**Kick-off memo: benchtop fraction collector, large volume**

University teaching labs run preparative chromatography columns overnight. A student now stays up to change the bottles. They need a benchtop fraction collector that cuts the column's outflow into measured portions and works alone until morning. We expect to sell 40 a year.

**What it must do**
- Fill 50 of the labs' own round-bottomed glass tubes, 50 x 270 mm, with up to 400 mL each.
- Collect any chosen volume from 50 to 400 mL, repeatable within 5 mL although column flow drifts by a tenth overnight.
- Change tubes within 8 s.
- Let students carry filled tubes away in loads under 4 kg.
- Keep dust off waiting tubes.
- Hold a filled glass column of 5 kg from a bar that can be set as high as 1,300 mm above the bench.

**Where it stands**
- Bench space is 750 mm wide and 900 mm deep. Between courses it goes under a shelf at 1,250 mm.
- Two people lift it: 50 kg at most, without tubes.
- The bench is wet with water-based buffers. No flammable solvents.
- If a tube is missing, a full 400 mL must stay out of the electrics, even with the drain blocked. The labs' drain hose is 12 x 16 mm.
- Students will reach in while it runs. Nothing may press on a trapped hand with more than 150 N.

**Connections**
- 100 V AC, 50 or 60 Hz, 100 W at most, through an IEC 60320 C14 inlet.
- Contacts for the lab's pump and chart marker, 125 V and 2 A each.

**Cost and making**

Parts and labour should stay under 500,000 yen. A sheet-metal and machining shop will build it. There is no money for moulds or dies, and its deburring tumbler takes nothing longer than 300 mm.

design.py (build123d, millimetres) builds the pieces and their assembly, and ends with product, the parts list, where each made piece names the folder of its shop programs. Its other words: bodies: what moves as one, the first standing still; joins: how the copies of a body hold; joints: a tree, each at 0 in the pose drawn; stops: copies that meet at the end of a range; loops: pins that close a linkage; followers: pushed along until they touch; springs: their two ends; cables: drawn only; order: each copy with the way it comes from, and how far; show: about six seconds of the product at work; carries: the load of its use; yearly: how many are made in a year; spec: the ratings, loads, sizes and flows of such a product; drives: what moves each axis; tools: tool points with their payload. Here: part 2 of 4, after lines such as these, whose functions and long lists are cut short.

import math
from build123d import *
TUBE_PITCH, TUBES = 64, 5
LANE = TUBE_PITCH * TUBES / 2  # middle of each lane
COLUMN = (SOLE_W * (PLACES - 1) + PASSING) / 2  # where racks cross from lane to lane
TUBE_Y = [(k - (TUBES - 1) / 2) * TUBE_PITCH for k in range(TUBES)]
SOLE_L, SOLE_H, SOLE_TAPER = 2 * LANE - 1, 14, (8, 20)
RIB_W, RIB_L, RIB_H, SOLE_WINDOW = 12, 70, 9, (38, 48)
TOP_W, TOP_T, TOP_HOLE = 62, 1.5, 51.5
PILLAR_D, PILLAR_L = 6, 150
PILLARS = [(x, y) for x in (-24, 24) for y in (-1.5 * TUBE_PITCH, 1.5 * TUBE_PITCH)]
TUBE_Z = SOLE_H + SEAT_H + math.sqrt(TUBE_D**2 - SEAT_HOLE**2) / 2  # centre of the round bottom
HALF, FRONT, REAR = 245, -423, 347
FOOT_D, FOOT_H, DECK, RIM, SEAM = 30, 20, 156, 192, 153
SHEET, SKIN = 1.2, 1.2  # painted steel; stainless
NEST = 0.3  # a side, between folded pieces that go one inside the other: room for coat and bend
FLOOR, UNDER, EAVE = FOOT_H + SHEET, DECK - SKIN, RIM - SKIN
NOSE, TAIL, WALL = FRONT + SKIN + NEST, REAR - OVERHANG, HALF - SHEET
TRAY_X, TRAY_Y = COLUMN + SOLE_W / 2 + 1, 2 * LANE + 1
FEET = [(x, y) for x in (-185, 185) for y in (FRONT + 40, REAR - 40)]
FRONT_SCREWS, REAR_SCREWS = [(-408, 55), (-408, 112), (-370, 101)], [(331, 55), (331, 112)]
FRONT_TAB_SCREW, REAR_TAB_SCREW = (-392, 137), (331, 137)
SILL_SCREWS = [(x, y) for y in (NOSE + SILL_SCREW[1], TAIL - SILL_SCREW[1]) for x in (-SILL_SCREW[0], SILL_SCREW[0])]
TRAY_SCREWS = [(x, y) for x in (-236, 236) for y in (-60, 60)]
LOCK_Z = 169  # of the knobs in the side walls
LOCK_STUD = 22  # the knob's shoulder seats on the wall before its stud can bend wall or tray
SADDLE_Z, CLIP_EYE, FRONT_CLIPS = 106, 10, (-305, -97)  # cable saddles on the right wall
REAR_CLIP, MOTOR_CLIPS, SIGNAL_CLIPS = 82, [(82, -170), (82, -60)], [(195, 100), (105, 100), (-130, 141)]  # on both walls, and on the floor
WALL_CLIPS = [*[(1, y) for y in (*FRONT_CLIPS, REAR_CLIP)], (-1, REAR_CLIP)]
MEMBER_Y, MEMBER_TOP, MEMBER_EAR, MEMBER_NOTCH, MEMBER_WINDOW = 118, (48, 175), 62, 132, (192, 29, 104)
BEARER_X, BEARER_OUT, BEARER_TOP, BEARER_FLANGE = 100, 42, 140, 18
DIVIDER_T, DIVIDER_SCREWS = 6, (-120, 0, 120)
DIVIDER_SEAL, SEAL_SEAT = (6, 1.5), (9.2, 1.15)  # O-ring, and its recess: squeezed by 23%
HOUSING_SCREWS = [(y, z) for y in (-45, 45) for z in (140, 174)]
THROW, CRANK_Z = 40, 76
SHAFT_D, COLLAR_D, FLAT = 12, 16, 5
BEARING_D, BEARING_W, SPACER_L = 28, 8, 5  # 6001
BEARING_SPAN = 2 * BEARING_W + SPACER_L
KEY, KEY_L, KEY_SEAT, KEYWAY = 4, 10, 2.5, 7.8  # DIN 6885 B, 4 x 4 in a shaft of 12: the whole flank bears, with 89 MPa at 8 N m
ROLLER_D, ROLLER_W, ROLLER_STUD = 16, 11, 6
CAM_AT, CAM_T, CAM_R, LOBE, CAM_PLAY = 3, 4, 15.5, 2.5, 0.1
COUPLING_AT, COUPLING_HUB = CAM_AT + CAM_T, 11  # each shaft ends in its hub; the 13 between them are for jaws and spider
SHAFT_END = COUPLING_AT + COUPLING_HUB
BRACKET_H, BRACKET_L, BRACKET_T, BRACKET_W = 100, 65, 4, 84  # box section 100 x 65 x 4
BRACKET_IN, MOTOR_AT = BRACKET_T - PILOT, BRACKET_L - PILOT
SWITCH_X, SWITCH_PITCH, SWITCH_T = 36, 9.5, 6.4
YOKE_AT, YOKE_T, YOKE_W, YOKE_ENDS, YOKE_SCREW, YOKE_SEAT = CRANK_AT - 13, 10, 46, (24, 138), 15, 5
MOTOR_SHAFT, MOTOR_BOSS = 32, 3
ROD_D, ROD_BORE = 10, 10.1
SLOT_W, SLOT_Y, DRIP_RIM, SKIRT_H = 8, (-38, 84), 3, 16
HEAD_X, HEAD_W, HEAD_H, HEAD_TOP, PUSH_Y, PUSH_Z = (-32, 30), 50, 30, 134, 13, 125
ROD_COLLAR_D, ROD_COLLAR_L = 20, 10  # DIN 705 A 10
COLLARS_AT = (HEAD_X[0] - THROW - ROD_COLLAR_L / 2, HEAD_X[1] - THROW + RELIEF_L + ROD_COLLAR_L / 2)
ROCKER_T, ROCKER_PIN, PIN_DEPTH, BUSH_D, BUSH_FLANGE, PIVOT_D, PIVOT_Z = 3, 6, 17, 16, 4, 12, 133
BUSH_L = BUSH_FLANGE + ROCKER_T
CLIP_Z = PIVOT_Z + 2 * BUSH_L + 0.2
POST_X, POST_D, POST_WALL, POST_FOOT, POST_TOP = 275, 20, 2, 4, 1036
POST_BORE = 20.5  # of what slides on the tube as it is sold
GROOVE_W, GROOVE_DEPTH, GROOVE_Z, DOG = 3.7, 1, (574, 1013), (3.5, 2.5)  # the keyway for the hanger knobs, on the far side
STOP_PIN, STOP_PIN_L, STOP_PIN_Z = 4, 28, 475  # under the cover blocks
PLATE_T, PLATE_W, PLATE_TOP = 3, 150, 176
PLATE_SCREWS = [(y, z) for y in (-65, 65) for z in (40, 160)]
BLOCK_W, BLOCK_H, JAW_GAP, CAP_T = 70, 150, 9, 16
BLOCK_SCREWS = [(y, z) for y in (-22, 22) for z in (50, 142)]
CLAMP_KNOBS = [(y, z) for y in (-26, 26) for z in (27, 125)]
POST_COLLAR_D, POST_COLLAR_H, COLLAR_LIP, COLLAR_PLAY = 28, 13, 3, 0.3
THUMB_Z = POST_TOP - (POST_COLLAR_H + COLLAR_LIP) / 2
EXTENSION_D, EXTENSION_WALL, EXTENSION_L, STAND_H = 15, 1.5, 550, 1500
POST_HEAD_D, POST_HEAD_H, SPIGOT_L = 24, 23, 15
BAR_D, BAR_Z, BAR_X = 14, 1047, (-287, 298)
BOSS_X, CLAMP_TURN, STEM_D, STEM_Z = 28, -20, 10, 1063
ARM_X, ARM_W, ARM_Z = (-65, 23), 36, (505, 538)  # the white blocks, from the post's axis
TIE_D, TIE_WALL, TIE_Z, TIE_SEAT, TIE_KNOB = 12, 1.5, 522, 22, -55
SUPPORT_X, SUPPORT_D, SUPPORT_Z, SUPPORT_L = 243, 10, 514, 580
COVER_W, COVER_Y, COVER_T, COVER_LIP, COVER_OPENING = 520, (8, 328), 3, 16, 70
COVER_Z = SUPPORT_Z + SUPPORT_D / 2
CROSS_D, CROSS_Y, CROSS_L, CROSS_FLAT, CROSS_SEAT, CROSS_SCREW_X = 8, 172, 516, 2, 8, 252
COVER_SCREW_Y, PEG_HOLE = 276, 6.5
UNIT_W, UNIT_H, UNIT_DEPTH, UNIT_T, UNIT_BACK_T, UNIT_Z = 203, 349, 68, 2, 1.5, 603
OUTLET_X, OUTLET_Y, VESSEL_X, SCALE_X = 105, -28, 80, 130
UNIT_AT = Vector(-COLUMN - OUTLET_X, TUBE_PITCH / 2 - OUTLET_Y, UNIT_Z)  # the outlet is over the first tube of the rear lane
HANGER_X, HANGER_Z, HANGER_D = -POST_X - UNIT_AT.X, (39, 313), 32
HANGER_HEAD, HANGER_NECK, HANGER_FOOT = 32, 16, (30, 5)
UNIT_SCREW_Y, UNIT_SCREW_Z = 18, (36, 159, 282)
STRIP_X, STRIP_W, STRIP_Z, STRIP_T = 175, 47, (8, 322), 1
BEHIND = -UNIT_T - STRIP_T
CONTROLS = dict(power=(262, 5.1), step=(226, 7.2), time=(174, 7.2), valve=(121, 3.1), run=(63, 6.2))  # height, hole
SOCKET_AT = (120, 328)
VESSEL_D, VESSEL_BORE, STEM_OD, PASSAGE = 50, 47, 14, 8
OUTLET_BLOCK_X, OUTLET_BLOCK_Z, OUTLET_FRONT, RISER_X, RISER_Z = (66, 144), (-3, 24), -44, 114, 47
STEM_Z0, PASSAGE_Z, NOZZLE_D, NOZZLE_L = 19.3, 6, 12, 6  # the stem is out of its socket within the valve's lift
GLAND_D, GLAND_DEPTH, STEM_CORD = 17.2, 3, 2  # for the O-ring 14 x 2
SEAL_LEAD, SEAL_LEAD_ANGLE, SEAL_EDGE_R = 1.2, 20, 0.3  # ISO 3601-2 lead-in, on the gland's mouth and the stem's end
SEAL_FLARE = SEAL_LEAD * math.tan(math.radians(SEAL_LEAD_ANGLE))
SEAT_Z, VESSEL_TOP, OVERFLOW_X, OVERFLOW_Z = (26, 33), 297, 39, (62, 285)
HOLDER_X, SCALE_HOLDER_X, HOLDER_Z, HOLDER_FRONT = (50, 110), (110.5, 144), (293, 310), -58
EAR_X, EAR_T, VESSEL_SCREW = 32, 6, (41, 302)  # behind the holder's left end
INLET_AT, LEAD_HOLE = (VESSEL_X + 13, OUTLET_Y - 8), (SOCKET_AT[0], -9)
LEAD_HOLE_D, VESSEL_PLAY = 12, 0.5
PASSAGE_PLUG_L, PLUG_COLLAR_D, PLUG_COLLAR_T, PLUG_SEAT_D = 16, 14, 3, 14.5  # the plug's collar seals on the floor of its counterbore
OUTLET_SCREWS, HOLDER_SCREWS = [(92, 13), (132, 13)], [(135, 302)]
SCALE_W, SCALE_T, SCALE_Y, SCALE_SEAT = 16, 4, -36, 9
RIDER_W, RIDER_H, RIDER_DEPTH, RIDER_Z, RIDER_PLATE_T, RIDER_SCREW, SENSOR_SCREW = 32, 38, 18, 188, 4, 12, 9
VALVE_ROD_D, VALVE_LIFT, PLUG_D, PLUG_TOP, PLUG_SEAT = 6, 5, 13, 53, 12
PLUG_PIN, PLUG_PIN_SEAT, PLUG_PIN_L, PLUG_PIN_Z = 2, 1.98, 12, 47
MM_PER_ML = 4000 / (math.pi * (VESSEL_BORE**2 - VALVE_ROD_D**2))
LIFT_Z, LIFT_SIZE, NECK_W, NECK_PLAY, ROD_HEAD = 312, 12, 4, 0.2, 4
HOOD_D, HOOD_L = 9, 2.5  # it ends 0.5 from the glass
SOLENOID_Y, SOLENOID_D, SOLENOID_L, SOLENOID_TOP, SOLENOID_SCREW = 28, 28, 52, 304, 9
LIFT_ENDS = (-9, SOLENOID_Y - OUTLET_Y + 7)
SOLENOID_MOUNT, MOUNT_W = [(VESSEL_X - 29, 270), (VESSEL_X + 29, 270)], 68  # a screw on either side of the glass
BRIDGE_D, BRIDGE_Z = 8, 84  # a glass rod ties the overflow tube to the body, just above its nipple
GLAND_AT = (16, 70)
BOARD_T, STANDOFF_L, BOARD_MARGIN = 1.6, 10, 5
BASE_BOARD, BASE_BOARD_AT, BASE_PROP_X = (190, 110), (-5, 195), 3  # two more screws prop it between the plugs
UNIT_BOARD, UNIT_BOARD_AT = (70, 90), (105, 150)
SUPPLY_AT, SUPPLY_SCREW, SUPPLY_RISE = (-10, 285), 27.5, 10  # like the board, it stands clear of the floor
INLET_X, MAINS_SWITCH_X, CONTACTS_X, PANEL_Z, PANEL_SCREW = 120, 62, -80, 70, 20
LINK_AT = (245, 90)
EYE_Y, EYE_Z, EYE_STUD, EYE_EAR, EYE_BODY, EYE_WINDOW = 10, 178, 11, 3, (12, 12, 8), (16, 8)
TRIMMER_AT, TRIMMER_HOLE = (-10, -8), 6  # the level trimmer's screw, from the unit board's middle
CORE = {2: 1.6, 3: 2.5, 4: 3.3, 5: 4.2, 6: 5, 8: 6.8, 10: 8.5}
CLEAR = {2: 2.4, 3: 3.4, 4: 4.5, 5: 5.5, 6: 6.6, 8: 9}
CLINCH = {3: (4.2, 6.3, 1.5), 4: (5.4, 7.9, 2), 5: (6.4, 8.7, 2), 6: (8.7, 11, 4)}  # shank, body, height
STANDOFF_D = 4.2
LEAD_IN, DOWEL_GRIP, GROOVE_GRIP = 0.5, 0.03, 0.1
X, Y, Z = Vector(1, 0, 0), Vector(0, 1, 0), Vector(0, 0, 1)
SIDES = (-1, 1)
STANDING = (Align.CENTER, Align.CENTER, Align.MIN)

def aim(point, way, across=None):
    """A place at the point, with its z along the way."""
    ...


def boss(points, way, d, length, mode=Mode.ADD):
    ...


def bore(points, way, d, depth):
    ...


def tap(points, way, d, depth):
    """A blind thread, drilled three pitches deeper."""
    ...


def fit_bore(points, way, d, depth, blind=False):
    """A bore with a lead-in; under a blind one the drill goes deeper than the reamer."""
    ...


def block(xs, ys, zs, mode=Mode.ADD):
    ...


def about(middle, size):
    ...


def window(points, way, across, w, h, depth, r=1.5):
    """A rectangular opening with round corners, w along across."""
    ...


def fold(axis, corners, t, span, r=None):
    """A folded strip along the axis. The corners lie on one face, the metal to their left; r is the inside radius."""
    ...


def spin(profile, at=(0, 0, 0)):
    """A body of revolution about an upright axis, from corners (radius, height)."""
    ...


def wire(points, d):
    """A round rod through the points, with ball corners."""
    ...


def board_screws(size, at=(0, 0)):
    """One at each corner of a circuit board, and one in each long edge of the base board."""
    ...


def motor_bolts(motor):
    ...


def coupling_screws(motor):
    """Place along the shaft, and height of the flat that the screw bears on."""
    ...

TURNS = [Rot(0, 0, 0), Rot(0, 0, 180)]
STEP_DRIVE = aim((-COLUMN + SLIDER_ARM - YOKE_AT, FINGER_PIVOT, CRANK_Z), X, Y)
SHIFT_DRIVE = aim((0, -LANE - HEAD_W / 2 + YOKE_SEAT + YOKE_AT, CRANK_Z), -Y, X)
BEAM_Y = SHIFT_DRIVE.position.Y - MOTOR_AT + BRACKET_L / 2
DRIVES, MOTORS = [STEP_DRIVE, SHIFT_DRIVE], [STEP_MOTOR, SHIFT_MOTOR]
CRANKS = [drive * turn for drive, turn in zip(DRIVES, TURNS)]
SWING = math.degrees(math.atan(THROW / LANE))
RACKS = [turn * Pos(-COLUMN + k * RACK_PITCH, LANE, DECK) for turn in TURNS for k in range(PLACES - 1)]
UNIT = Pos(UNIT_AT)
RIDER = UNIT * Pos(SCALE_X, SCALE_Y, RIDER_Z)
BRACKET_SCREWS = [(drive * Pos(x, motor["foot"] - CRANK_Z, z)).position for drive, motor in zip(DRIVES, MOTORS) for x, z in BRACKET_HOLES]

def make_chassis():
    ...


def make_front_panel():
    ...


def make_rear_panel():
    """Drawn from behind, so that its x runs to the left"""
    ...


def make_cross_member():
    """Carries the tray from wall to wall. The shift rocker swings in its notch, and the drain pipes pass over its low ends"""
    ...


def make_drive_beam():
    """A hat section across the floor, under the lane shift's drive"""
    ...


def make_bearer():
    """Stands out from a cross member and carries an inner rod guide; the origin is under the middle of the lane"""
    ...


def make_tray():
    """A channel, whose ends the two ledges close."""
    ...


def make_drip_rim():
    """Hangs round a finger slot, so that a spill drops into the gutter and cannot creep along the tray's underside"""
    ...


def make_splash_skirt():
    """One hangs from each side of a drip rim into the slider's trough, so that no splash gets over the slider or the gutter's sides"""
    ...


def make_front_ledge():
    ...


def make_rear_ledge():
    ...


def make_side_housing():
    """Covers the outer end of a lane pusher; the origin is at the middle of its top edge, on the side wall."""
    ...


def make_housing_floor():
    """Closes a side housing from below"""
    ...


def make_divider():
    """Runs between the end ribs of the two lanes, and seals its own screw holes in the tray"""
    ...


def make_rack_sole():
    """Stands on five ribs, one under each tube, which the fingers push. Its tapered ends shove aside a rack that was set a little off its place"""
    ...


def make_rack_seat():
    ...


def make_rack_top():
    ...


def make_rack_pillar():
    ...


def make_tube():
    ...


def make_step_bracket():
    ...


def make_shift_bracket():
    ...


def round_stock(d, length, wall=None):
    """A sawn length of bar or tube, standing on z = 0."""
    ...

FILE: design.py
def make_rocker_bush():
    inside, seat, flange = PIVOT_D / 2, (BUSH_D + 0.04) / 2, 12
    with BuildPart() as bush:
        spin([(inside, LEAD_IN), (inside + LEAD_IN, 0), (flange, 0), (flange, BUSH_FLANGE), (seat, BUSH_FLANGE), (seat, BUSH_L - 0.3), (seat - 0.3, BUSH_L), (inside, BUSH_L)])
    return bush.part


def make_pivot_post():
    """Both rockers turn on it, and its top props the middle of the tray. The groove takes a DIN 6799 clip of 9."""
    r, shoulder, groove, top = (PIVOT_D - 0.08) / 2, PIVOT_Z - FLOOR, CLIP_Z - FLOOR, UNDER - FLOOR
    with BuildPart() as post:
        spin([(0, 0), (9.5, 0), (10, 0.5), (10, shoulder), (r, shoulder), (r, groove), (4.5, groove), (4.5, groove + 1.15), (r, groove + 1.15), (r, top - 0.5), (r - 0.5, top), (0, top)])
        tap([(0, 0, 0)], Z, 8, 17)
        tap([(0, 0, top)], -Z, 4, 7)
    return post.part


# ================================================================ stand: x outward from the post's axis
def make_post_plate():
    with BuildPart() as plate:
        with BuildSketch(Plane.YZ):
            with Locations((0, (FOOT_H + PLATE_TOP) / 2)):
                RectangleRounded(PLATE_W, PLATE_TOP - FOOT_H, 3)
            for d, places in ((CLEAR[3], PLATE_SCREWS), (CLEAR[6], BLOCK_SCREWS)):
                with Locations(*places):
                    Circle(d / 2, mode=Mode.SUBTRACT)
        extrude(amount=PLATE_T)
    return plate.part


def vee_jaw(t):
    """A jaw from x = half the gap outward, with a right-angled vee for the post."""
    face, apex = JAW_GAP / 2, POST_D / math.sqrt(2)
    with BuildSketch(Plane.YZ.offset(face)) as outline:
        with Locations((0, POST_FOOT + BLOCK_H / 2)):
            RectangleRounded(BLOCK_W, BLOCK_H, 2)
    extrude(outline.sketch, t)
    with BuildSketch(Plane.XY.offset(POST_FOOT)) as vee:
        Polygon((0, -apex), (apex, 0), (0, apex), align=None)
    extrude(vee.sketch, BLOCK_H, mode=Mode.SUBTRACT)


def make_post_block():
    t = POST_X - HALF - PLATE_T - JAW_GAP / 2
    with BuildPart() as jaw:
        vee_jaw(t)
        bore([(JAW_GAP / 2, y, z) for y, z in BLOCK_SCREWS + CLAMP_KNOBS], X, 6, t)
    return jaw.part


def make_post_cap():
    with BuildPart() as jaw:
        vee_jaw(CAP_T)
        bore([(JAW_GAP / 2, y, z) for y, z in CLAMP_KNOBS], X, CLEAR[6], CAP_T)
    return jaw.part


def make_post():
    """The hanger knobs' points run in its keyway, so that the volume unit cannot swing."""
    r, (low, high) = POST_D / 2, GROOVE_Z
    with BuildPart() as post:
        round_stock(POST_D, POST_TOP - COLLAR_LIP - POST_FOOT, POST_WALL)
        window([(-r, 0, (low + high) / 2 - POST_FOOT)], X, Z, high - low, GROOVE_W, GROOVE_DEPTH, GROOVE_W)
        bore([(0, -r, THUMB_Z - POST_FOOT)], Y, CLEAR[4], r)
        bore([(0, -r, STOP_PIN_Z - POST_FOOT)], Y, STOP_PIN - DOWEL_GRIP, POST_D)
    return post.part


def make_post_collar():
    """Caps the post. Its lip guides the extension, which has 1 mm of room in the tube, and its thumb screw passes through the post's wall and locks it."""
    inside, lip, outside = (POST_D + COLLAR_PLAY) / 2, (EXTENSION_D + COLLAR_PLAY) / 2, POST_COLLAR_D / 2
    low, top = POST_TOP - POST_COLLAR_H - THUMB_Z, POST_TOP - THUMB_Z
    with BuildPart() as collar:
        spin([(inside, low + LEAD_IN), (inside + LEAD_IN, low), (outside, low), (outside, top - 0.5), (outside - 0.5, top), (lip + LEAD_IN, top), (lip, top - LEAD_IN),
              (lip, top - COLLAR_LIP), (inside, top - COLLAR_LIP)])
        bore([(0, -outside, 0)], Y, 4, outside)
    return collar.part


def make_extension():
    """Slides in the post"""
    with BuildPart() as extension:
        round_stock(EXTENSION_D, EXTENSION_L, EXTENSION_WALL)
    return extension.part


def make_post_head():
    spigot, r, level = EXTENSION_D / 2 - EXTENSION_WALL - 0.05, POST_HEAD_D / 2, BAR_Z - POST_TOP
    with BuildPart() as head:
        spin([(0, -SPIGOT_L), (spigot - 0.5, -SPIGOT_L), (spigot, 0.5 - SPIGOT_L), (spigot, 0), (r, 0), (r, POST_HEAD_H - 1), (r - 1, POST_HEAD_H), (0, POST_HEAD_H)])
        bore([(-r, 0, level)], X, BAR_D + 0.1, POST_HEAD_D)
        bore([(0, 0, POST_HEAD_H)], -Z, 5, POST_HEAD_H - level)
    return head.part


def make_crossbar():
    length = BAR_X[1] - BAR_X[0]
    with BuildPart() as bar:
        round_stock(BAR_D, length)
        tap([(0, 0, length)], -Z, 5, 12)
    return bar.part


# ================================================================ dust covers
def make_cover_block():
    """The origin is on the post's axis, in its underside."""
    height, support = ARM_Z[1] - ARM_Z[0], SUPPORT_X - POST_X
    with BuildPart() as arm:
        with BuildSketch():
            with Locations((sum(ARM_X) / 2, 0)):
                RectangleRounded(ARM_X[1] - ARM_X[0], ARM_W, 2)
        extrude(amount=height)
        fit_bore([(0, 0, 0)], Z, POST_BORE, height)
        fit_bore([(support, -ARM_W / 2, SUPPORT_Z - ARM_Z[0])], Y, SUPPORT_D + 0.1, ARM_W)
        fit_bore([(ARM_X[0], 0, TIE_Z - ARM_Z[0])], X, TIE_D + 0.1, TIE_SEAT)
        bore([(ARM_X[1], 0, height / 2)], -X, 5, ARM_X[1])
        bore([(TIE_KNOB, 0, height)], -Z, 5, ARM_Z[1] - TIE_Z)
        bore([(support, 0, height)], -Z, 5, ARM_Z[1] - SUPPORT_Z)
    return arm.part


def make_tie_rod():
    with BuildPart() as rod:
        round_stock(TIE_D, 2 * (POST_X + ARM_X[0] + TIE_SEAT) - 1, TIE_WALL)
    return rod.part


def make_support_rod():
    """The covers lie loose on it, over the head of a screw near each end."""
    with BuildPart() as rod:
        round_stock(SUPPORT_D, SUPPORT_L)
        bore([(SUPPORT_D / 2, 0, SUPPORT_L / 2 + s * COVER_SCREW_Y) for s in SIDES], -X, 3, SUPPORT_D)
    return rod.part


def make_cross_rod():
    """Stiffens a cover and lifts off with it; the screw heads sit on a flat at each end."""
    with BuildPart() as rod:
        round_stock(CROSS_D, CROSS_L)
        screws = [CROSS_L / 2 + s * CROSS_SCREW_X for s in SIDES]
        for z in screws:
            block((CROSS_FLAT, CROSS_D), about(0, CROSS_D), about(z, CROSS_SEAT), Mode.SUBTRACT)
        bore([(CROSS_D / 2, 0, z) for z in screws], -X, CLEAR[3], CROSS_D)
    return rod.part


def dust_cover():
    """A clear sheet on z = 0, running out along +y to a lip; it is notched round the two blocks."""
    near, far = COVER_Y
    fold("X", [(far, COVER_T - COVER_LIP), (far, COVER_T), (near, COVER_T)], COVER_T, about(0, COVER_W))
    window([(s * POST_X, 0, 0) for s in SIDES], Z, X, 4 - 2 * ARM_X[0], ARM_W + 4, COVER_T, 3)
    bore([(s * CROSS_SCREW_X, CROSS_Y, 0) for s in SIDES], Z, CLEAR[3], COVER_T)
    bore([(s * SUPPORT_X, COVER_SCREW_Y, 0) for s in SIDES], Z, PEG_HOLE, COVER_T)


def make_front_cover():
    with BuildPart() as cover:
        dust_cover()
    return cover.part


def make_rear_cover():
    with BuildPart() as cover:
        dust_cover()
        bore([(-COLUMN, TUBE_PITCH / 2, 0)], Z, COVER_OPENING, COVER_T)
    return cover.part


# ================================================================ volume unit
def control_holes(y, depth):
    for z, d in CONTROLS.values():
        bore([(STRIP_X, y, z)], Y, d, depth)


def make_unit_front():
    t, depth, flange = UNIT_T, UNIT_DEPTH - UNIT_BACK_T, UNIT_SCREW_Y + 8
    with BuildPart() as front:
        fold("X", [(depth, UNIT_H), (0, UNIT_H), (0, 0), (depth, 0)], t, (2 * t, UNIT_W - 2 * t))
        fold("Z", [(0, flange), (0, 0), (UNIT_W, 0), (UNIT_W, flange)], t, (2 * t, UNIT_H - 2 * t))
        for z in (0, UNIT_H - t):
            block((0, UNIT_W), (2 * t + 1, depth), (z, z + t))
        control_holes(0, t)
        face = [
            (CLEAR[6], [(HANGER_X, z) for z in HANGER_Z]),
            (CLEAR[4], OUTLET_SCREWS + HOLDER_SCREWS),
            (CLINCH[4][0], [VESSEL_SCREW]),
            (CLEAR[3], SOLENOID_MOUNT),
            (STANDOFF_D, board_screws(UNIT_BOARD, UNIT_BOARD_AT)),
            (8.2, [SOCKET_AT]),
        ]
        for d, places in face:
            bore([(x, 0, z) for x, z in places], Y, d, t)
        window([(VESSEL_X, 0, LIFT_Z + (LIFT_SIZE + VALVE_LIFT) / 2)], Y, X, LIFT_SIZE + 2, LIFT_SIZE + VALVE_LIFT + 3, t, 1)
        for x, way in ((0, X), (UNIT_W, -X)):
            bore([(x, UNIT_SCREW_Y, z) for z in UNIT_SCREW_Z], way, CLINCH[3][0], t)
    return front.part


def make_unit_back():
    t, out = UNIT_BACK_T, UNIT_BACK_T + NEST
    with BuildPart() as back:
        fold("Z", [(UNIT_W + out, 1), (UNIT_W + out, UNIT_DEPTH + t), (-out, UNIT_DEPTH + t), (-out, 1)], t, (0, UNIT_H))
        bore([(-out, UNIT_SCREW_Y, z) for z in UNIT_SCREW_Z], X, CLEAR[3], UNIT_W + 2 * out)
        bore([(GLAND_AT[0], UNIT_DEPTH, GLAND_AT[1])], Y, 12.2, t)
        bore([(UNIT_BOARD_AT[0] + TRIMMER_AT[0], UNIT_DEPTH, UNIT_BOARD_AT[1] - TRIMMER_AT[1])], Y, TRIMMER_HOLE, t)  # for setting the level gain
    return back.part


def make_control_strip():
    with BuildPart() as strip:
        with BuildSketch(Plane.XZ):
            with Locations((STRIP_X, sum(STRIP_Z) / 2)):
                RectangleRounded(STRIP_W, STRIP_Z[1] - STRIP_Z[0], 1)
        extrude(amount=STRIP_T)
        control_holes(-STRIP_T, STRIP_T)
    return strip.part


def make_hanger():
    """Stands on the unit's face and slides on the post."""
    post, r, neck, half, (foot, t) = UNIT_AT.Y, HANGER_D / 2, HANGER_NECK / 2, HANGER_HEAD / 2, HANGER_FOOT
    with BuildPart() as hanger:
        spin([(0, 0), (foot / 2, 0), (foot / 2, t), (neck, t), (neck, post - half), (r, post - half), (r, post + half - 1), (r - 1, post + half), (0, post + half)])
        bore([(0, -r, post)], Y, POST_BORE, HANGER_D)
        bore([(-r, 0, post)], X, 5, r)
        tap([(0, 0, 0)], Z, 6, 16)
    return hanger.part


def slab(xs, front, zs):
    """A holder's body, from the unit's face forward."""
    with BuildSketch(Plane.XY.offset(zs[0])) as outline:
        with Locations((sum(xs) / 2, front / 2)):
            RectangleRounded(xs[1] - xs[0], -front, 3)
    extrude(outline.sketch, zs[1] - zs[0])


def scale_pocket(z, way):
    window([(SCALE_X, SCALE_Y + SCALE_T / 2, z)], way, X, SCALE_W + SCALE_T + 0.2, SCALE_T + 0.2, SCALE_SEAT, SCALE_T)


def stem_gland(mouth):
    """The seat of the stem's O-ring. Its lead-in has rounded edges, and is wider at the mouth than the free ring."""
    r, rim = GLAND_D / 2, GLAND_D / 2 + 2 * SEAL_FLARE
    lead_in = [(r, -SEAL_LEAD), (r + SEAL_FLARE, 0)]
    with BuildSketch(Plane(mouth, x_dir=X, z_dir=-Y)) as section:
        Polygon((0, -GLAND_DEPTH), (r, -GLAND_DEPTH), *lead_in, (rim, 0), (rim, 1), (0, 1), align=None)
        fillet([section.vertices().sort_by_distance(corner)[0] for corner in lead_in], SEAL_EDGE_R)
    revolve(section.sketch, Axis(mouth, Z), mode=Mode.SUBTRACT)


def make_outlet_block():
    """Takes the vessel's stem in an O-ring 14 x 2, squeezed by 20%, and leads the liquid across to the nozzle."""
    (left, right), (low, top) = OUTLET_BLOCK_X, OUTLET_BLOCK_Z
    mouth, nozzle = [(VESSEL_X, OUTLET_Y, top)], [(OUTLET_X, OUTLET_Y, low - NOZZLE_L)]
    with BuildPart() as outlet:
        slab(OUTLET_BLOCK_X, OUTLET_FRONT, (low, RISER_Z))
        block((left, RISER_X), (OUTLET_FRONT, 0), (top, RISER_Z), Mode.SUBTRACT)
        boss(nozzle, Z, NOZZLE_D, NOZZLE_L)
        stem_gland(mouth[0])
        bore(mouth, -Z, STEM_OD + 0.25, top - STEM_Z0 + 0.3)
        bore(mouth, -Z, PASSAGE, top - PASSAGE_Z)
        bore(nozzle, Z, PASSAGE, PASSAGE_Z - low + NOZZLE_L)
        bore([(right, OUTLET_Y, PASSAGE_Z)], -X, CORE[10], right - VESSEL_X + PASSAGE / 2 + 1)
        bore([(right, OUTLET_Y, PASSAGE_Z)], -X, 10, PLUG_COLLAR_T + PASSAGE_PLUG_L + 3)
        bore([(right, OUTLET_Y, PASSAGE_Z)], -X, PLUG_SEAT_D, PLUG_COLLAR_T)
        scale_pocket(RISER_Z, -Z)
        tap([(x, 0, z) for x, z in OUTLET_SCREWS], -Y, 4, 16)
    return outlet.part


def make_vessel_holder():
    """Caps the vessel loosely, guides the valve rod and takes the inlet fitting. With its thumb screw out, holder, vessel and valve are lifted by the valve's stroke and drawn forward."""
    (left, right), (low, top) = HOLDER_X, HOLDER_Z
    with BuildPart() as holder:
        with BuildSketch(Plane.XY.offset(low)) as outline:
            Polygon((EAR_X, 0), (EAR_X, -EAR_T), (left, -EAR_T), (left, HOLDER_FRONT), (right, HOLDER_FRONT), (right, 0), align=None)
            fillet(outline.vertices(), 2)
        extrude(amount=top - low)
        bore([(VESSEL_X, OUTLET_Y, low)], Z, VESSEL_D + 1, VESSEL_TOP - low + VESSEL_PLAY)
        fit_bore([(VESSEL_X, OUTLET_Y, VESSEL_TOP + VESSEL_PLAY)], Z, VALVE_ROD_D + 0.2, top - low)
        bore([(*INLET_AT, top)], -Z, 6, top - low)
        bore([(VESSEL_SCREW[0], 0, VESSEL_SCREW[1])], -Y, CLEAR[4], EAR_T)
    return holder.part


def make_scale_holder():
    """Stays on the unit and holds the top of the scale; the level sensor's plug goes through it."""
    low, top = HOLDER_Z
    with BuildPart() as holder:
        slab(SCALE_HOLDER_X, HOLDER_FRONT, HOLDER_Z)
        bore([(*LEAD_HOLE, top)], -Z, LEAD_HOLE_D, top - low)
        scale_pocket(low, Z)
        tap([(x, 0, z) for x, z in HOLDER_SCREWS], -Y, 4, 16)
    return holder.part


def scale_ticks():
    """Height and length of a tick for each 10 mL from 50 to 400, read at the rider's top edge."""
    first = RISER_Z + RIDER_H + 2
    return [(first + (ml - 50) * MM_PER_ML, 3.5 if ml % 50 else 6) for ml in range(50, 401, 10)]


def make_scale():
    with BuildPart() as bar:
        block(about(0, SCALE_W), (0, SCALE_T), (RISER_Z - SCALE_SEAT, HOLDER_Z[0] + SCALE_SEAT - 0.2))
        with BuildSketch(Plane.XZ):
            for z, length in scale_ticks():
                with Locations((1 - SCALE_W / 2, z)):
                    Rectangle(length, 0.2, align=(Align.MIN, Align.CENTER))
        extrude(amount=-0.3, mode=Mode.SUBTRACT)
    return bar.part


def make_rider():
    """Carries the level sensor along the scale; the origin is on the scale's face."""
    with BuildPart() as rider:
        with BuildSketch(Plane.XZ):
            RectangleRounded(RIDER_W, RIDER_H, 2)
        extrude(amount=-RIDER_DEPTH)
        block(about(0, SCALE_W + 0.2), (0, SCALE_T + 0.1), about(0, RIDER_H), Mode.SUBTRACT)
        tap([(s * RIDER_SCREW, 0, 0) for s in SIDES], Y, 3, 7)
        tap([(-RIDER_W / 2, OUTLET_Y - SCALE_Y + 2, s * SENSOR_SCREW) for s in SIDES], X, 3, 7)
    return rider.part


def make_rider_plate():
    with BuildPart() as plate:
        with BuildSketch(Plane.XZ):
            RectangleRounded(RIDER_W, RIDER_H, 2)
            Circle(2, mode=Mode.SUBTRACT)
            with GridLocations(2 * RIDER_SCREW, 0, 2, 1):
                Circle(CLEAR[3] / 2, mode=Mode.SUBTRACT)
        extrude(amount=RIDER_PLATE_T)
    return plate.part


def make_valve_plug():
    """Its cone is that of the vessel's ground seat, and it hangs on a cross pin so that it finds the middle"""
    (low, high), r = SEAT_Z, PLUG_D / 2
    with BuildPart() as plug:
        spin([(0, low), (PASSAGE / 2, low), (r, high), (r, PLUG_TOP - 0.5), (r - 0.5, PLUG_TOP), (0, PLUG_TOP)])
        fit_bore([(0, 0, PLUG_TOP)], -Z, VALVE_ROD_D + 0.1, PLUG_SEAT + 0.5)
        bore([(-r, 0, PLUG_PIN_Z)], X, PLUG_PIN + 0.05, PLUG_D)
    return plug.part


def make_valve_rod():
    """Its two flats lie in the fork of the lift arm."""
    r, low = VALVE_ROD_D / 2, LIFT_Z - PLUG_TOP + PLUG_SEAT
    high = low + LIFT_SIZE + NECK_PLAY
    with BuildPart() as rod:
        round_stock(VALVE_ROD_D, high + ROD_HEAD)
        for side in SIDES:
            block((side * NECK_W / 2, side * r), (-r, r), (low, high), Mode.SUBTRACT)
        bore([(-r, 0, PLUG_PIN_Z - PLUG_TOP + PLUG_SEAT)], X, PLUG_PIN_SEAT, VALVE_ROD_D)
    return rod.part


def make_lift_arm():
    """Reaches from the solenoid through the unit's face, and ends in a fork that is open to the front; its origin is under the valve rod's flats."""
    reach, fork = SOLENOID_Y - OUTLET_Y, NECK_W + NECK_PLAY
    with BuildPart() as arm:
        block(about(0, LIFT_SIZE), LIFT_ENDS, (0, LIFT_SIZE))
        window([(0, LIFT_ENDS[0], 0)], Z, Y, fork + VALVE_ROD_D - 2 * LIFT_ENDS[0], fork, LIFT_SIZE, fork)
        bore([(0, reach, 0)], Z, CLEAR[4], LIFT_SIZE)
    return arm.part


def make_solenoid_bracket():
    t, top = UNIT_T, SOLENOID_TOP + UNIT_T
    with BuildPart() as bracket:
        fold("X", [(SOLENOID_Y + 16, top), (t, top), (t, SOLENOID_MOUNT[0][1] - 8)], t, about(VESSEL_X, MOUNT_W))
        bore([(VESSEL_X, SOLENOID_Y, top)], -Z, 9, t)
        bore([(VESSEL_X + s * SOLENOID_SCREW, SOLENOID_Y, top) for s in SIDES], -Z, CLEAR[3], t)
        bore([(x, t, z) for x, z in SOLENOID_MOUNT], Y, CLINCH[3][0], t)
    return bracket.part


def board(size):
    with BuildSketch() as outline:
        Rectangle(*size)
        with Locations(*board_screws(size)):
            Circle(1.6, mode=Mode.SUBTRACT)
    extrude(outline.sketch, BOARD_T)


def make_base_board():
    """Sequencer, stop and motor relays, and the marker and pump contacts"""
    with BuildPart() as base:
        board(BASE_BOARD)
    return base.part


def make_unit_board():
    """Level amplifier, valve driver and the panel's wiring"""
    with BuildPart() as unit:
        board(UNIT_BOARD)
    return unit.part


# ================================================================ bought: fasteners
def make_button_screw(d, length):
    """ISO 7380"""
    r, k = {3: 2.85, 4: 3.8, 5: 4.75, 6: 5.25, 8: 7}[d], 0.55 * d
    with BuildPart() as screw:
        spin([(0, -length), (d / 2, -length), (d / 2, 0), (r, 0), (r, 0.2 * k), (0.8 * r, 0.65 * k), (0.45 * r, k), (0, k)])
        with BuildSketch(Plane.XY.offset(k)):
            RegularPolygon(0.31 * d, 6, major_radius=False)
        extrude(amount=-0.6 * k, mode=Mode.SUBTRACT)
    return screw.part


def make_cap_screw(d, length):
    """ISO 4762"""
    r = {2: 1.9, 3: 2.75, 4: 3.5, 5: 4.25}[d]
    with BuildPart() as screw:
        spin([(0, -length), (d / 2, -length), (d / 2, 0), (r, 0), (r, d), (0, d)])
        with BuildSketch(Plane.XY.offset(d)):
            RegularPolygon(0.38 * d, 6, major_radius=False)
        extrude(amount=-0.55 * d, mode=Mode.SUBTRACT)
    return screw.part


def make_sunk_screw(d, length):
    """ISO 10642"""
    with BuildPart() as screw:
        spin([(0, -length), (d / 2, -length), (d / 2, -0.62 * d), (1.12 * d, 0), (0, 0)])
        with BuildSketch():
            RegularPolygon(0.31 * d, 6, major_radius=False)
        extrude(amount=-0.44 * d, mode=Mode.SUBTRACT)
    return screw.part


def make_set_screw(d, length):
    """ISO 4026"""
    with BuildPart() as screw:
        spin([(0, -length), (0.38 * d, -length), (d / 2, 0.12 * d - length), (d / 2, 0), (0, 0)])
        with BuildSketch():
            RegularPolygon(0.25 * d, 6, major_radius=False)
        extrude(amount=-2, mode=Mode.SUBTRACT)
    return screw.part


def make_passage_plug():
    """A screw plug with a sealing collar and a hexagon socket, after DIN 908."""
    with BuildPart() as plug:
        spin([(0, -PASSAGE_PLUG_L), (5, -PASSAGE_PLUG_L), (5, 0), (PLUG_COLLAR_D / 2, 0), (PLUG_COLLAR_D / 2, PLUG_COLLAR_T), (0, PLUG_COLLAR_T)])
        with BuildSketch(Plane.XY.offset(PLUG_COLLAR_T)):
            RegularPolygon(2.5, 6, major_radius=False)
        extrude(amount=-5, mode=Mode.SUBTRACT)
    return plug.part


def make_nut(d, flats, height):
    with BuildPart() as nut:
        with BuildSketch():
            RegularPolygon(flats / 2, 6, major_radius=False)
            Circle(d / 2, mode=Mode.SUBTRACT)
        extrude(amount=height)
    return nut.part

def make_clinch_nut(d):
    shank, body, height = CLINCH[d]
    with BuildPart() as nut:
        spin([(d / 2, -0.9), (shank / 2, -0.9), (shank / 2, 0), (body / 2, 0), (body / 2, height), (d / 2, height)])
    return nut.part


def make_pin(d, length, wall=None):
    """Dowels, clinch studs, standoffs and washers."""
    with BuildPart() as pin:
        round_stock(d, length, wall)
    return pin.part


def make_grooved_pin(d, length, grooved):
    with BuildPart() as pin:
        round_stock(d, length)
        boss([(0, 0, grooved[0])], Z, d + GROOVE_GRIP, grooved[1] - grooved[0])
    return pin.part


def make_clip():
    """DIN 6799, for a groove of 9"""
    with BuildPart() as clip:
        round_stock(18.5, 1.1, 4.75)
        block((0, 10), about(0, 7.6), (0, 1.1), Mode.SUBTRACT)
    return clip.part


def make_key():
    with BuildPart() as key:
        Box(KEY_L, KEY, KEY, align=STANDING)
    return key.part


def make_rod_collar():
    """DIN 705 A; its set screw goes in along -y."""
    with BuildPart() as collar:
        boss([(0, 0, -ROD_COLLAR_L / 2)], Z, ROD_COLLAR_D, ROD_COLLAR_L)
        bore([(0, 0, -ROD_COLLAR_L / 2)], Z, ROD_D + 0.03, ROD_COLLAR_L)
        bore([(0, 0, 0)], Y, 5, ROD_COLLAR_D)
    return collar.part


def make_knob(d, length, size=18, dog=None):
    """A fluted knob on a stud, which may end in a dog point."""
    r = size / 2
    point = [(dog[0] / 2, -length), (dog[0] / 2, dog[1] - length), (d / 2, dog[1] - length)] if dog else [(d / 2, -length)]
    with BuildPart() as knob:
        spin([(0, -length), *point, (d / 2, 0), (0.55 * r, 0), (0.55 * r, 4), (r, 5.5), (r, 11), (r - 1.5, 12.5), (0, 12.5)])
        with BuildSketch(Plane.XY.offset(4)):
            with PolarLocations(r + 1.2, 8):
                Circle(2)
        extrude(amount=9, mode=Mode.SUBTRACT)
    return knob.part


def make_thumb_screw(length):
    """DIN 464, M4"""
    with BuildPart() as screw:
        spin([(0, -length), (2, -length), (2, 0), (4, 0), (4, 6), (7, 6), (7, 9.5), (0, 9.5)])
    return screw.part


def make_wing_screw(length):
    """DIN 316, M6"""
    with BuildPart() as screw:
        spin([(0, -length), (3, -length), (3, 0), (5, 0), (4, 8), (0, 8)])
        with BuildSketch(Plane.XZ):
            with Locations((-6, 13), (6, 13)):
                Circle(6.5)
            Polygon((-3.5, 2), (3.5, 2), (9, 10), (-9, 10), align=None)
        extrude(amount=1.2, both=True)
    return screw.part


def make_foot():
    with BuildPart() as foot:
        spin([(0, 0), (FOOT_D / 2 - 3, 0), (FOOT_D / 2, FOOT_H), (3, FOOT_H), (3, FOOT_H + 8), (0, FOOT_H + 8)])
    return foot.part


def make_tube_insert():
    """Closes the lower end of an extension, which squeezes its three ribs"""
    r, rib, core = EXTENSION_D / 2, EXTENSION_D / 2 - EXTENSION_WALL + 0.2, EXTENSION_D / 2 - EXTENSION_WALL - 1
    with BuildPart() as insert:
        spin([(0, -3), (r - 1, -3), (r, -2), (r, 0), (core, 0), (core, 12), (0, 12)])
        boss([(0, 0, z) for z in (3, 6, 9)], Z, 2 * rib, 1)
    return insert.part


def make_o_ring(inside, cord):
    with BuildPart() as ring:
        Torus((inside + cord) / 2, cord / 2)
    return ring.part


# ================================================================ bought: drive parts
def make_inner_ring():
    with BuildPart() as ring:
        round_stock(17.1, BEARING_W, (17.1 - SHAFT_D) / 2)
    return ring.part


def make_outer_ring():
    with BuildPart() as ring:
        round_stock(BEARING_D, BEARING_W, 5.15)
    return ring.part


def make_gearmotor(motor):
    """The origin is on the gearhead's face, at the output shaft; the leads leave by a bush at the far end."""
    centre, square, end = (0, motor["offset"]), motor["square"], motor["head"] + motor["body"]
    with BuildPart() as gearmotor:
        with BuildSketch():
            with Locations(centre):
                RectangleRounded(square, square, 5)
        extrude(amount=motor["head"] + motor["flange"])
        spin([(0, 0), (square / 2 - 0.5, 0), (square / 2 - 0.5, end - 5), (square / 2 - 5, end), (0, end)], (*centre, 0))
        boss([(0, 0, 0)], -Z, motor["boss"], MOTOR_BOSS)
        boss([(*centre, end - 16)], X, 11, square / 2 + 3)
        bore([(0, 0, -MOTOR_BOSS)], Z, motor["shaft"] + 0.1, 20)
        bore([(*p, 0) for p in motor_bolts(motor)], Z, CLEAR[motor["screw"]], end)
    return gearmotor.part


def make_motor_shaft(motor):
    r = motor["shaft"] / 2
    with BuildPart() as shaft:
        boss([(0, 0, -MOTOR_SHAFT)], Z, 2 * r, MOTOR_SHAFT + 20 - MOTOR_BOSS - 0.1)
        block((r - 0.5, r), (-r, r), (-MOTOR_SHAFT, -7), Mode.SUBTRACT)
        if motor["keyed"]:
            block((KEY_SEAT - KEY - r, 0), about(0, KEY), (-MOTOR_SHAFT, -7))
    return shaft.part


def make_coupling(motor):
    """Two bored hubs."""
    r, end = motor["coupling"][0] / 2, COUPLING_AT + motor["coupling"][1]
    far = end - COUPLING_HUB
    with BuildPart() as coupling:
        spin([(0, COUPLING_AT), (r, COUPLING_AT), (r, SHAFT_END), (r - 0.5, SHAFT_END), (r - 0.5, far), (r, far), (r, end), (0, end)])
        bore([(0, 0, COUPLING_AT)], Z, SHAFT_D, COUPLING_HUB)
        bore([(0, 0, end)], -Z, motor["shaft"], COUPLING_HUB)
        block((-KEYWAY, 0), about(0, KEY), (COUPLING_AT, SHAFT_END), Mode.SUBTRACT)
        if motor["keyed"]:
            block(((SHAFT_D - motor["shaft"]) / 2 - KEYWAY, 0), about(0, KEY), (far, end), Mode.SUBTRACT)
        bore([(r, 0, z) for z, flat in coupling_screws(motor)], -X, 4, r)
    return coupling.part


def make_roller():
    """Track roller CF6; its stud points along +z from the face that bears on the crank."""
    with BuildPart() as roller:
        spin([(0, -ROLLER_W - 0.6), (ROLLER_D / 2, -ROLLER_W - 0.6), (ROLLER_D / 2, -0.6), (5.5, -0.6), (5.5, 0), (ROLLER_STUD / 2, 0), (ROLLER_STUD / 2, 16), (0, 16)])
    return roller.part


def make_park_switch():
    """A sealed microswitch, lying on z = 0 with its screw holes on the y axis and its roller towards +x."""
    with BuildPart() as switch:
        block((-2.5, 10), about(0, 20), (0, SWITCH_T))
        for y in (-7, 7):
            block((-6, -2.5), about(y, 0.6), about(SWITCH_T / 2, 2.8))
        bore([(0, s * SWITCH_PITCH / 2, 0) for s in SIDES], Z, CLEAR[2], SWITCH_T)
        bore([(10, 0, SWITCH_T / 2)], -X, 3.1, 8)
    return switch.part


def make_park_plunger():
    tip = SWITCH_X - CAM_R - LOBE
    with BuildPart() as plunger:
        boss([(3, 0, SWITCH_T / 2)], X, 3, tip - 5.5)
        boss([(tip - 2.5, 0, SWITCH_T / 2 - 1.6)], Z, 5, 3.2)
    return plunger.part


# ================================================================ bought: glass and laboratory clamps
def make_vessel():
    """Measuring vessel with a ground seat, a stem with a tapered, fire-polished end, and a bridged overflow tube that ends in a nipple for the 12 x 16 hose."""
    r, inside, stem, shoulder = VESSEL_D / 2, VESSEL_BORE / 2, STEM_OD / 2, OUTLET_BLOCK_Z[1]
    side, (low, high) = OVERFLOW_X - VESSEL_X, OVERFLOW_Z
    with BuildPart() as vessel:
        spin([(PASSAGE / 2, STEM_Z0), (stem - SEAL_FLARE, STEM_Z0), (stem, STEM_Z0 + SEAL_LEAD), (stem, shoulder), (11, shoulder), (11, 30), (r, 40), (r, VESSEL_TOP), (inside, VESSEL_TOP),
              (inside, 42), (PLUG_D / 2, SEAT_Z[1]), (PASSAGE / 2, SEAT_Z[0])])
        with BuildLine(Plane.XZ) as run:
            FilletPolyline((-inside, high), (side, high), (side, low), radius=10)
        with BuildSketch(Plane((-inside, 0, high), z_dir=-X)):
            Circle(5)
        sweep(path=run.line)
        boss([(side, 0, low)], Z, 13, 14)
        boss([(side, 0, BRIDGE_Z)], X, BRIDGE_D, -side - inside - 0.5)
        with BuildSketch(Plane((-inside, 0, high), z_dir=-X)):
            Circle(3.5)
        sweep(path=run.line, mode=Mode.SUBTRACT)
        bore([(0, 0, high)], -X, 7, inside)
    return vessel.part


def make_bosshead():
    """A swivel bosshead: one hook over the crossbar, one under the clamp's stem. The origin is on the crossbar's axis."""
    waist, rise = BAR_D / 2, STEM_Z - BAR_Z - STEM_D / 2
    with BuildPart() as head:
        for plane, seat, way in ((Plane.YZ, waist, -1), (Plane.XZ.rotated((0, 0, CLAMP_TURN + 180)), rise, 1)):
            with BuildSketch(plane):
                with Locations((5, seat + way * 14.5)):
                    RectangleRounded(26, 35, 7)
                with Locations((-1, seat + way * 11)):
                    RectangleRounded(20, 22, 2, mode=Mode.SUBTRACT)
            extrude(amount=7, both=True)
        bore([(0, 0, 0)], -Z, 6, 30)
        bore([(0, 0, rise + 10)], Z, 6, 30)
    return head.part


def make_clamp_stem():
    """Three-finger column clamp: stem, head and adjusting nut; the jaws point along -y."""
    with BuildPart() as stem:
        boss([(0, 85, 0)], -Y, STEM_D, 112)
        block(about(0, 14), (-44, -26), about(0, 18))
        boss([(0, -34, 0)], X, 5, 30)
        boss([(24, -34, 0)], X, 14, 8)
    return stem.part


def make_clamp_jaws():
    with BuildPart() as jaws:
        block(about(0, 14), (-52, -44), about(0, 12))
        wire([(2, -51, 0), (10, -63, 0)], 8)
        for side in SIDES:
            wire([(10, -63, 0), (10, -66, side * 18), (2, -88, side * 18), (-20, -106, side * 18)], 8)
        wire([(-4, -53, 2), (-33, -82, 2), (-22, -108, 2)], 8)
    return jaws.part


def make_inlet_fitting():
    with BuildPart() as fitting:
        spin([(1.5, -12), (3, -12), (3, 0), (4.5, 0), (4.5, 5), (2.5, 5), (2, 13), (1.5, 13)])
    return fitting.part


# ================================================================ bought: electric parts, with the panel's face on z = 0 and the body below
def make_solenoid():
    """Tubular push solenoid; the origin is on its mounting face. The armature's room limits the stroke."""
    with BuildPart() as solenoid:
        boss([(0, 0, 0)], -Z, SOLENOID_D, SOLENOID_L)
        block(about(0, 8), (0, SOLENOID_D / 2 + 3), (-SOLENOID_L, 6 - SOLENOID_L))
        bore([(0, 0, 0)], -Z, 8.1, SOLENOID_L - 6)
        bore([(0, 0, -15)], -Z, 12.1, 20 + VALVE_LIFT + 1)
        bore([(s * SOLENOID_SCREW, 0, 0) for s in SIDES], -Z, 3, 6)
    return solenoid.part


def make_plunger():
    top = LIFT_Z - SOLENOID_TOP
    with BuildPart() as plunger:
        boss([(0, 0, top)], -Z, 8, top + 44)
        boss([(0, 0, -15 - VALVE_LIFT)], -Z, 12, 20)
        bore([(0, 0, top)], -Z, 4, 10)
    return plunger.part


def make_level_sensor():
    with BuildPart() as sensor:
        block(about(0, 26), about(0, 14), (0, 6))
        boss([(0, 0, 6)], Z, HOOD_D, HOOD_L)
        bore([(0, 0, 6)], Z, HOOD_D - 2, HOOD_L)
        bore([(s * SENSOR_SCREW, 0, 0) for s in SIDES], Z, CLEAR[3], 6)
    return sensor.part


def make_socket(d):
    """A round panel socket, its flange outside and its thread through the panel."""
    with BuildPart() as socket:
        spin([(0, -12), (d / 2, -12), (d / 2, 0), (0.75 * d, 0), (0.75 * d, 2), (d / 2, 2), (d / 2, 9), (0, 9)])
    return socket.part


def make_plug(d, length):
    with BuildPart() as plug:
        spin([(d / 2, 0), (0.7 * d, 0), (0.7 * d, 0.6 * length), (0.35 * d, length), (0, length), (0, 6), (d / 2, 6)])
    return plug.part


def make_gland():
    with BuildPart() as gland:
        spin([(3.25, -8), (6, -8), (6, 0), (8.4, 0), (8.4, 17), (6, 22), (3.25, 22)])
    return gland.part


def make_rack_sensor():
    """Lies on z = 0 with an ear on each side, and looks along z; its lead leaves toward -y."""
    w, h, depth = EYE_BODY
    with BuildPart() as sensor:
        with BuildSketch():
            SlotCenterToCenter(2 * EYE_STUD, 8)
            with GridLocations(2 * EYE_STUD, 0, 2, 1):
                Circle(CLEAR[3] / 2, mode=Mode.SUBTRACT)
        extrude(amount=EYE_EAR)
        Box(w, h, depth, align=STANDING)
        bore([(s * w / 4, 0, depth) for s in SIDES], -Z, 4, 0.5)
    return sensor.part


def make_lamp(d):
    with BuildPart() as lamp:
        boss([(0, 0, 0)], Z, d + 0.8, 1)
        boss([(0, 0, 1)], Z, d, d + 0.1 if d > 3 else 2.66)
        with Locations((0, 0, d + 1.1 if d > 3 else 3.66)):
            Sphere(d / 2 - 0.01)
        block(about(0, 3), about(0, 0.5), (-4, 0))
    return lamp.part


def make_push_button():
    with BuildPart() as button:
        spin([(0, BEHIND - 10), (4.75, BEHIND - 10), (4.75, BEHIND), (3.5, BEHIND), (3.5, 3), (2, 3), (2, 8), (0, 8)])
        for x in (-2.5, 2.5):
            block(about(x, 0.6), about(0, 2), (BEHIND - 15, BEHIND - 10))
    return button.part


def make_toggle():
    with BuildPart() as toggle:
        spin([(0, BEHIND), (3, BEHIND), (3, 5), (1.35, 5), (1.6, 14), (0, 14.7)])
        block(about(0, 13), about(0, 8), (BEHIND - 10, BEHIND))
        for x in (-2.5, 2.5):
            block(about(x, 0.8), about(0, 2), (BEHIND - 15, BEHIND - 10))
    return toggle.part


def make_rocker_switch():
    """Two poles; a barbed arm at each end holds it in the panel."""
    with BuildPart() as switch:
        block(about(0, 21), about(0, 15), (0, 2))
        block(about(0, 16.6), about(0, 10), (2, 4))
        block(about(0, 15), about(0, 12.7), (-13, 0))
        block(about(0, 19), about(0, 12.7), (-13, -11))
        with BuildSketch(Plane.XZ):
            for s in SIDES:
                arm = [(8.7, -11), (9.5, -11), (10.1, -SHEET - 0.6), (10.1, -SHEET), (9.5, -SHEET), (9.5, -0.4), (8.7, -0.4)]
                Polygon(*[(s * x, z) for x, z in arm][::s], align=None)
        extrude(amount=3, both=True)
        with Locations((0, 0, -16.5)):
            with GridLocations(10, 7, 2, 2):
                Box(0.8, 4.8, 7)
    return switch.part


def make_potentiometer():
    with BuildPart() as pot:
        spin([(0, BEHIND - 9), (8.25, BEHIND - 9), (8.25, BEHIND), (3.5, BEHIND), (3.5, 3), (3, 3), (3, 14), (0, 14)])
        block(about(0, 12), (0, 14), (BEHIND - 5, BEHIND - 3))
    return pot.part


def make_dial():
    with BuildPart() as dial:
        spin([(3, 4), (9, 4), (9, 6), (7, 7), (6.5, 19), (0, 19), (0, 14), (3, 14)])
        block((0, 11), about(0, 3), (14, 19))
    return dial.part


def make_mains_inlet():
    """IEC 60320 C14, with fuse drawer and filter."""
    with BuildPart() as inlet:
        block(about(0, 50), about(0, 36), (0, 3))
        block(about(0, 28), about(0, 32), (-40, 0))
        block(about(0, 24), (-4, 12), (-14, 3), Mode.SUBTRACT)
        for x in (-7, 0, 7):
            block(about(x, 2), about(6 - abs(x) / 2, 4), (-14, -1))
            block(about(x * 1.3, 0.8), about(0, 6.3), (-48, -40))
        bore([(s * PANEL_SCREW, 0, 0) for s in SIDES], Z, CLEAR[3], 3)
    return inlet.part


def make_contact_block():
    """Four feed-through terminals: marker and pump."""
    with BuildPart() as terminals:
        block(about(0, 48), about(0, 18), (0, 3))
        block(about(0, 30), about(0, 12), (-10, 14))
        bore([(x, 0, 14) for x in (-11.25, -3.75, 3.75, 11.25)], -Z, 3.5, 8)
        bore([(s * PANEL_SCREW, 0, 0) for s in SIDES], Z, CLEAR[3], 3)
    return terminals.part


def make_supply():
    """Enclosed supply standing on z = 0, with its terminal strip at +x."""
    with BuildPart() as supply:
        block(about(0, 78), about(0, 51), (0, 28))
        block((39, 52), about(0, 42), (4, 18))
        bore([(s * SUPPLY_SCREW, 0, 0) for s in SIDES], Z, 3, 6)
    return supply.part


def make_capacitor():
    """A motor run capacitor; the origin is under the hole in its ear."""
    with BuildPart() as capacitor:
        block(about(0, 37), (6, 25), (0, 27))
        block(about(0, 10), (-5, 6), (0, 3))
        for x in (-8, 8):
            block(about(x, 4.8), about(15.5, 0.8), (27, 34))
        bore([(0, 0, 0)], Z, CLEAR[3], 3)
    return capacitor.part


def make_earth_lug():
    with BuildPart() as lug:
        round_stock(8, 0.8, 1.85)
        block((3, 15), about(0, 4), (0, 0.8))
        block((8, 15), about(0, 4), (0, 4))
    return lug.part


def make_cable_saddle():
    with BuildPart() as saddle:
        block(about(0, 10), about(0, 14), (0, CLIP_EYE + 6))
        bore([(-5, 0, CLIP_EYE)], X, 9.5, 10)
        bore([(0, 0, 0)], Z, 3, 5.5)
    return saddle.part


# ================================================================ assembly
def each(places, piece):
    return [place * piece for place in places]


def both(*places):
    """The places, and the same turned half round the middle of the tray."""
    return [turn * place for turn in TURNS for place in places]


def within(frames, *places):
    return [frame * place for frame in frames for place in places]


def on_walls(places, x, way=1):
    """Places on both side walls, pointing outward (1) or inward (-1)."""
    return [aim((side * x, y, z), way * side * X) for side in SIDES for y, z in places]


def on_unit(places, y, way):
    return [UNIT * aim((x, y, z), way, X) for x, z in places]


def control(name, y=-STRIP_T):
    return UNIT * aim((STRIP_X, y, CONTROLS[name][0]), -Y, Z)


def bolt_seats(drive, motor, z, way):
    return [drive * aim((*p, MOTOR_AT + z), way) for p in motor_bolts(motor)]


def on_rear(x, out=0):
    return aim((x, TAIL + out, PANEL_Z), Y, -X)


if __name__ == "__main__":
    m3x6, sunk4x12, grub4 = make_button_screw(3, 6), make_sunk_screw(4, 12), make_set_screw(4, 6)
    standoff, stud = make_pin(STANDOFF_D, STANDOFF_L, 0.6), make_pin(4, 10)
    rocker_pin = make_grooved_pin(ROCKER_PIN, 26, (0, 13))
    clinch3, clinch4, clinch5 = (make_clinch_nut(d) for d in (3, 4, 5))
    bearings = within(DRIVES, Pos(0, 0, -BEARING_SPAN), Pos(0, 0, -BEARING_W))
    switches = within(CRANKS, Pos(-SWITCH_X, 0, BRACKET_IN))
    yokes = [drive * Pos(motor["park"] * THROW, 0, YOKE_AT) for drive, motor in zip(DRIVES, MOTORS)]
    rockers = [Pos(0, 0, PIVOT_Z + BUSH_L) * Rot(0, 0, -SWING), Pos(0, 0, PIVOT_Z) * Rot(0, 0, 90 - SWING)]
    guides = both(aim((-WALL, -LANE, PUSH_Z), X, Y), aim((-BEARER_X, -LANE, PUSH_Z), X, Y))
    collars = both(*[aim((x, s * PUSH_Y - LANE, PUSH_Z), X, Y) for x in COLLARS_AT for s in SIDES])
    saddles = [*[aim((side * WALL, y, SADDLE_Z), -side * X, Y) for side, y in WALL_CLIPS],
               *[aim((*p, FLOOR), Z, way) for places, way in ((MOTOR_CLIPS, Y), (SIGNAL_CLIPS, X)) for p in places]]
    posts = [Pos(-POST_X, 0) * TURNS[1], Pos(POST_X, 0)]
    hangers = on_unit([(HANGER_X, z) for z in HANGER_Z], 0, -Y)
    valve = UNIT * Pos(VESSEL_X, OUTLET_Y)
    solenoid = UNIT * Pos(VESSEL_X, SOLENOID_Y, SOLENOID_TOP)
    sensor = RIDER * aim((-RIDER_W / 2, OUTLET_Y - SCALE_Y + 2, 0), -X, Z)
    socket, link = on_unit([SOCKET_AT], 0, -Y)[0], aim((-HALF, *LINK_AT), -X)
    gland = on_unit([GLAND_AT], UNIT_DEPTH + UNIT_BACK_T, Y)[0]
    unit_board = on_unit([UNIT_BOARD_AT], STANDOFF_L, Y)[0]
    clamp = Pos(BOSS_X, 0, STEM_Z) * Rot(0, 0, CLAMP_TURN)
    cover_top = COVER_Z + COVER_T

    assembly = Compound(children=[
        Location() * make_chassis(),  # Chassis-1
        *each(both(Pos(0, MEMBER_Y)), make_cross_member()),  # Cross member
        *each(both(Pos(-BEARER_X, -LANE)), make_bearer()),  # Bearer
        Pos(0, BEAM_Y) * make_drive_beam(),  # Drive beam-1
        *each([Pos(*p, FLOOR) for p in FEET], make_clinch_nut(6)),  # Foot nut
        *each([Pos(*p) for p in FEET], make_foot()),  # Foot
        Pos(0, NOSE) * make_front_panel(),  # Front panel-1
        *each(on_walls(FRONT_SCREWS + [FRONT_TAB_SCREW], WALL - NEST - SHEET, -1), clinch3),  # Front nut
        Pos(0, TAIL) * TURNS[1] * make_rear_panel(),  # Rear panel-1
        *each(on_walls(REAR_SCREWS + [REAR_TAB_SCREW], WALL - NEST - SHEET, -1), clinch3),  # Rear nut
        *each(on_walls(FRONT_SCREWS + REAR_SCREWS, HALF), m3x6),  # Panel screw
        *each([Pos(*p, FLOOR + SHEET) for p in SILL_SCREWS], clinch3),  # Sill nut
        *each([aim((*p, FOOT_H), -Z) for p in SILL_SCREWS], m3x6),  # Sill screw
        Pos(0, 0, DECK) * make_tray(),  # Tray-1
        *each(both(Pos(-COLUMN, sum(SLOT_Y) / 2, UNDER - DRIP_RIM)), make_drip_rim()),  # Drip rim
        *each(both(*[Pos(s * (SLOT_W / 2 + DRIP_RIM - SKIN / 2) - COLUMN, sum(SLOT_Y) / 2, UNDER - DRIP_RIM) for s in SIDES]), make_splash_skirt()),  # Splash skirt
        *each([aim((*p, EAVE - SHEET), -Z) for p in TRAY_SCREWS], clinch3),  # Tray nut
        *each([Pos(*p, RIM) for p in TRAY_SCREWS], m3x6),  # Tray screw
        *each(both(aim((WALL, -LANE, LOCK_Z), -X)), clinch5),  # Lock nut
        *each(both(aim((TRAY_X + SKIN + LOCK_STUD, -LANE, LOCK_Z), X)), make_knob(5, LOCK_STUD)),  # Tray knob
        Pos(0, FRONT, RIM) * make_front_ledge(),  # Front ledge-1
        Pos(0, REAR, RIM) * TURNS[1] * make_rear_ledge(),  # Rear ledge-1
        *each(on_walls([FRONT_TAB_SCREW, REAR_TAB_SCREW], HALF + NEST + SKIN), make_button_screw(3, 8)),  # Ledge screw
        *each(both(Pos(-HALF, -LANE, RIM)), make_side_housing()),  # Side housing
        *each(both(Pos(-HALF, -LANE, RIM)), make_housing_floor()),  # Housing floor
        *each(both(*[aim((-HALF - SHEET, y - LANE, z), -X) for y, z in HOUSING_SCREWS]), clinch3),  # Housing nut
        *each(both(*[aim((-WALL, y - LANE, z), X) for y, z in HOUSING_SCREWS]), m3x6),  # Housing screw
        Pos(0, 0, DECK) * make_divider(),  # Divider-1
        *each([Pos(x, 0, DECK + SEAL_SEAT[1] / 2) for x in DIVIDER_SCREWS], make_o_ring(*DIVIDER_SEAL)),  # Divider seal
        *each([aim((x, 0, UNDER), -Z) for x in DIVIDER_SCREWS[::2]], clinch4),  # Divider nut
        *each([Pos(x, 0, DECK + DIVIDER_T) for x in DIVIDER_SCREWS], sunk4x12),  # Divider screw

        *each(RACKS, make_rack_sole()),  # Rack sole
        *each(within(RACKS, Pos(0, 0, SOLE_H)), make_rack_seat()),  # Rack seat
        *each(within(RACKS, Pos(0, 0, SOLE_H + PILLAR_L - TOP_T)), make_rack_top()),  # Rack top
        *each(within(RACKS, *[Pos(*p, SOLE_H) for p in PILLARS]), make_rack_pillar()),  # Rack pillar
        *each(within(RACKS, *[aim((*p, RIB_H), -Z) for p in PILLARS]), make_sunk_screw(3, 10)),  # Sole screw
        *each(within(RACKS, *[Pos(0, y, TUBE_Z) for y in TUBE_Y]), make_tube()),  # Tube

        STEP_DRIVE * make_step_bracket(),  # Step bracket-1
        SHIFT_DRIVE * make_shift_bracket(),  # Shift bracket-1
        *each([aim(p - Z * SHEET, -Z) for p in BRACKET_SCREWS], clinch5),  # Bracket nut
        *each([Pos(p + Z * BRACKET_T) for p in BRACKET_SCREWS], make_button_screw(5, 10)),  # Bracket screw
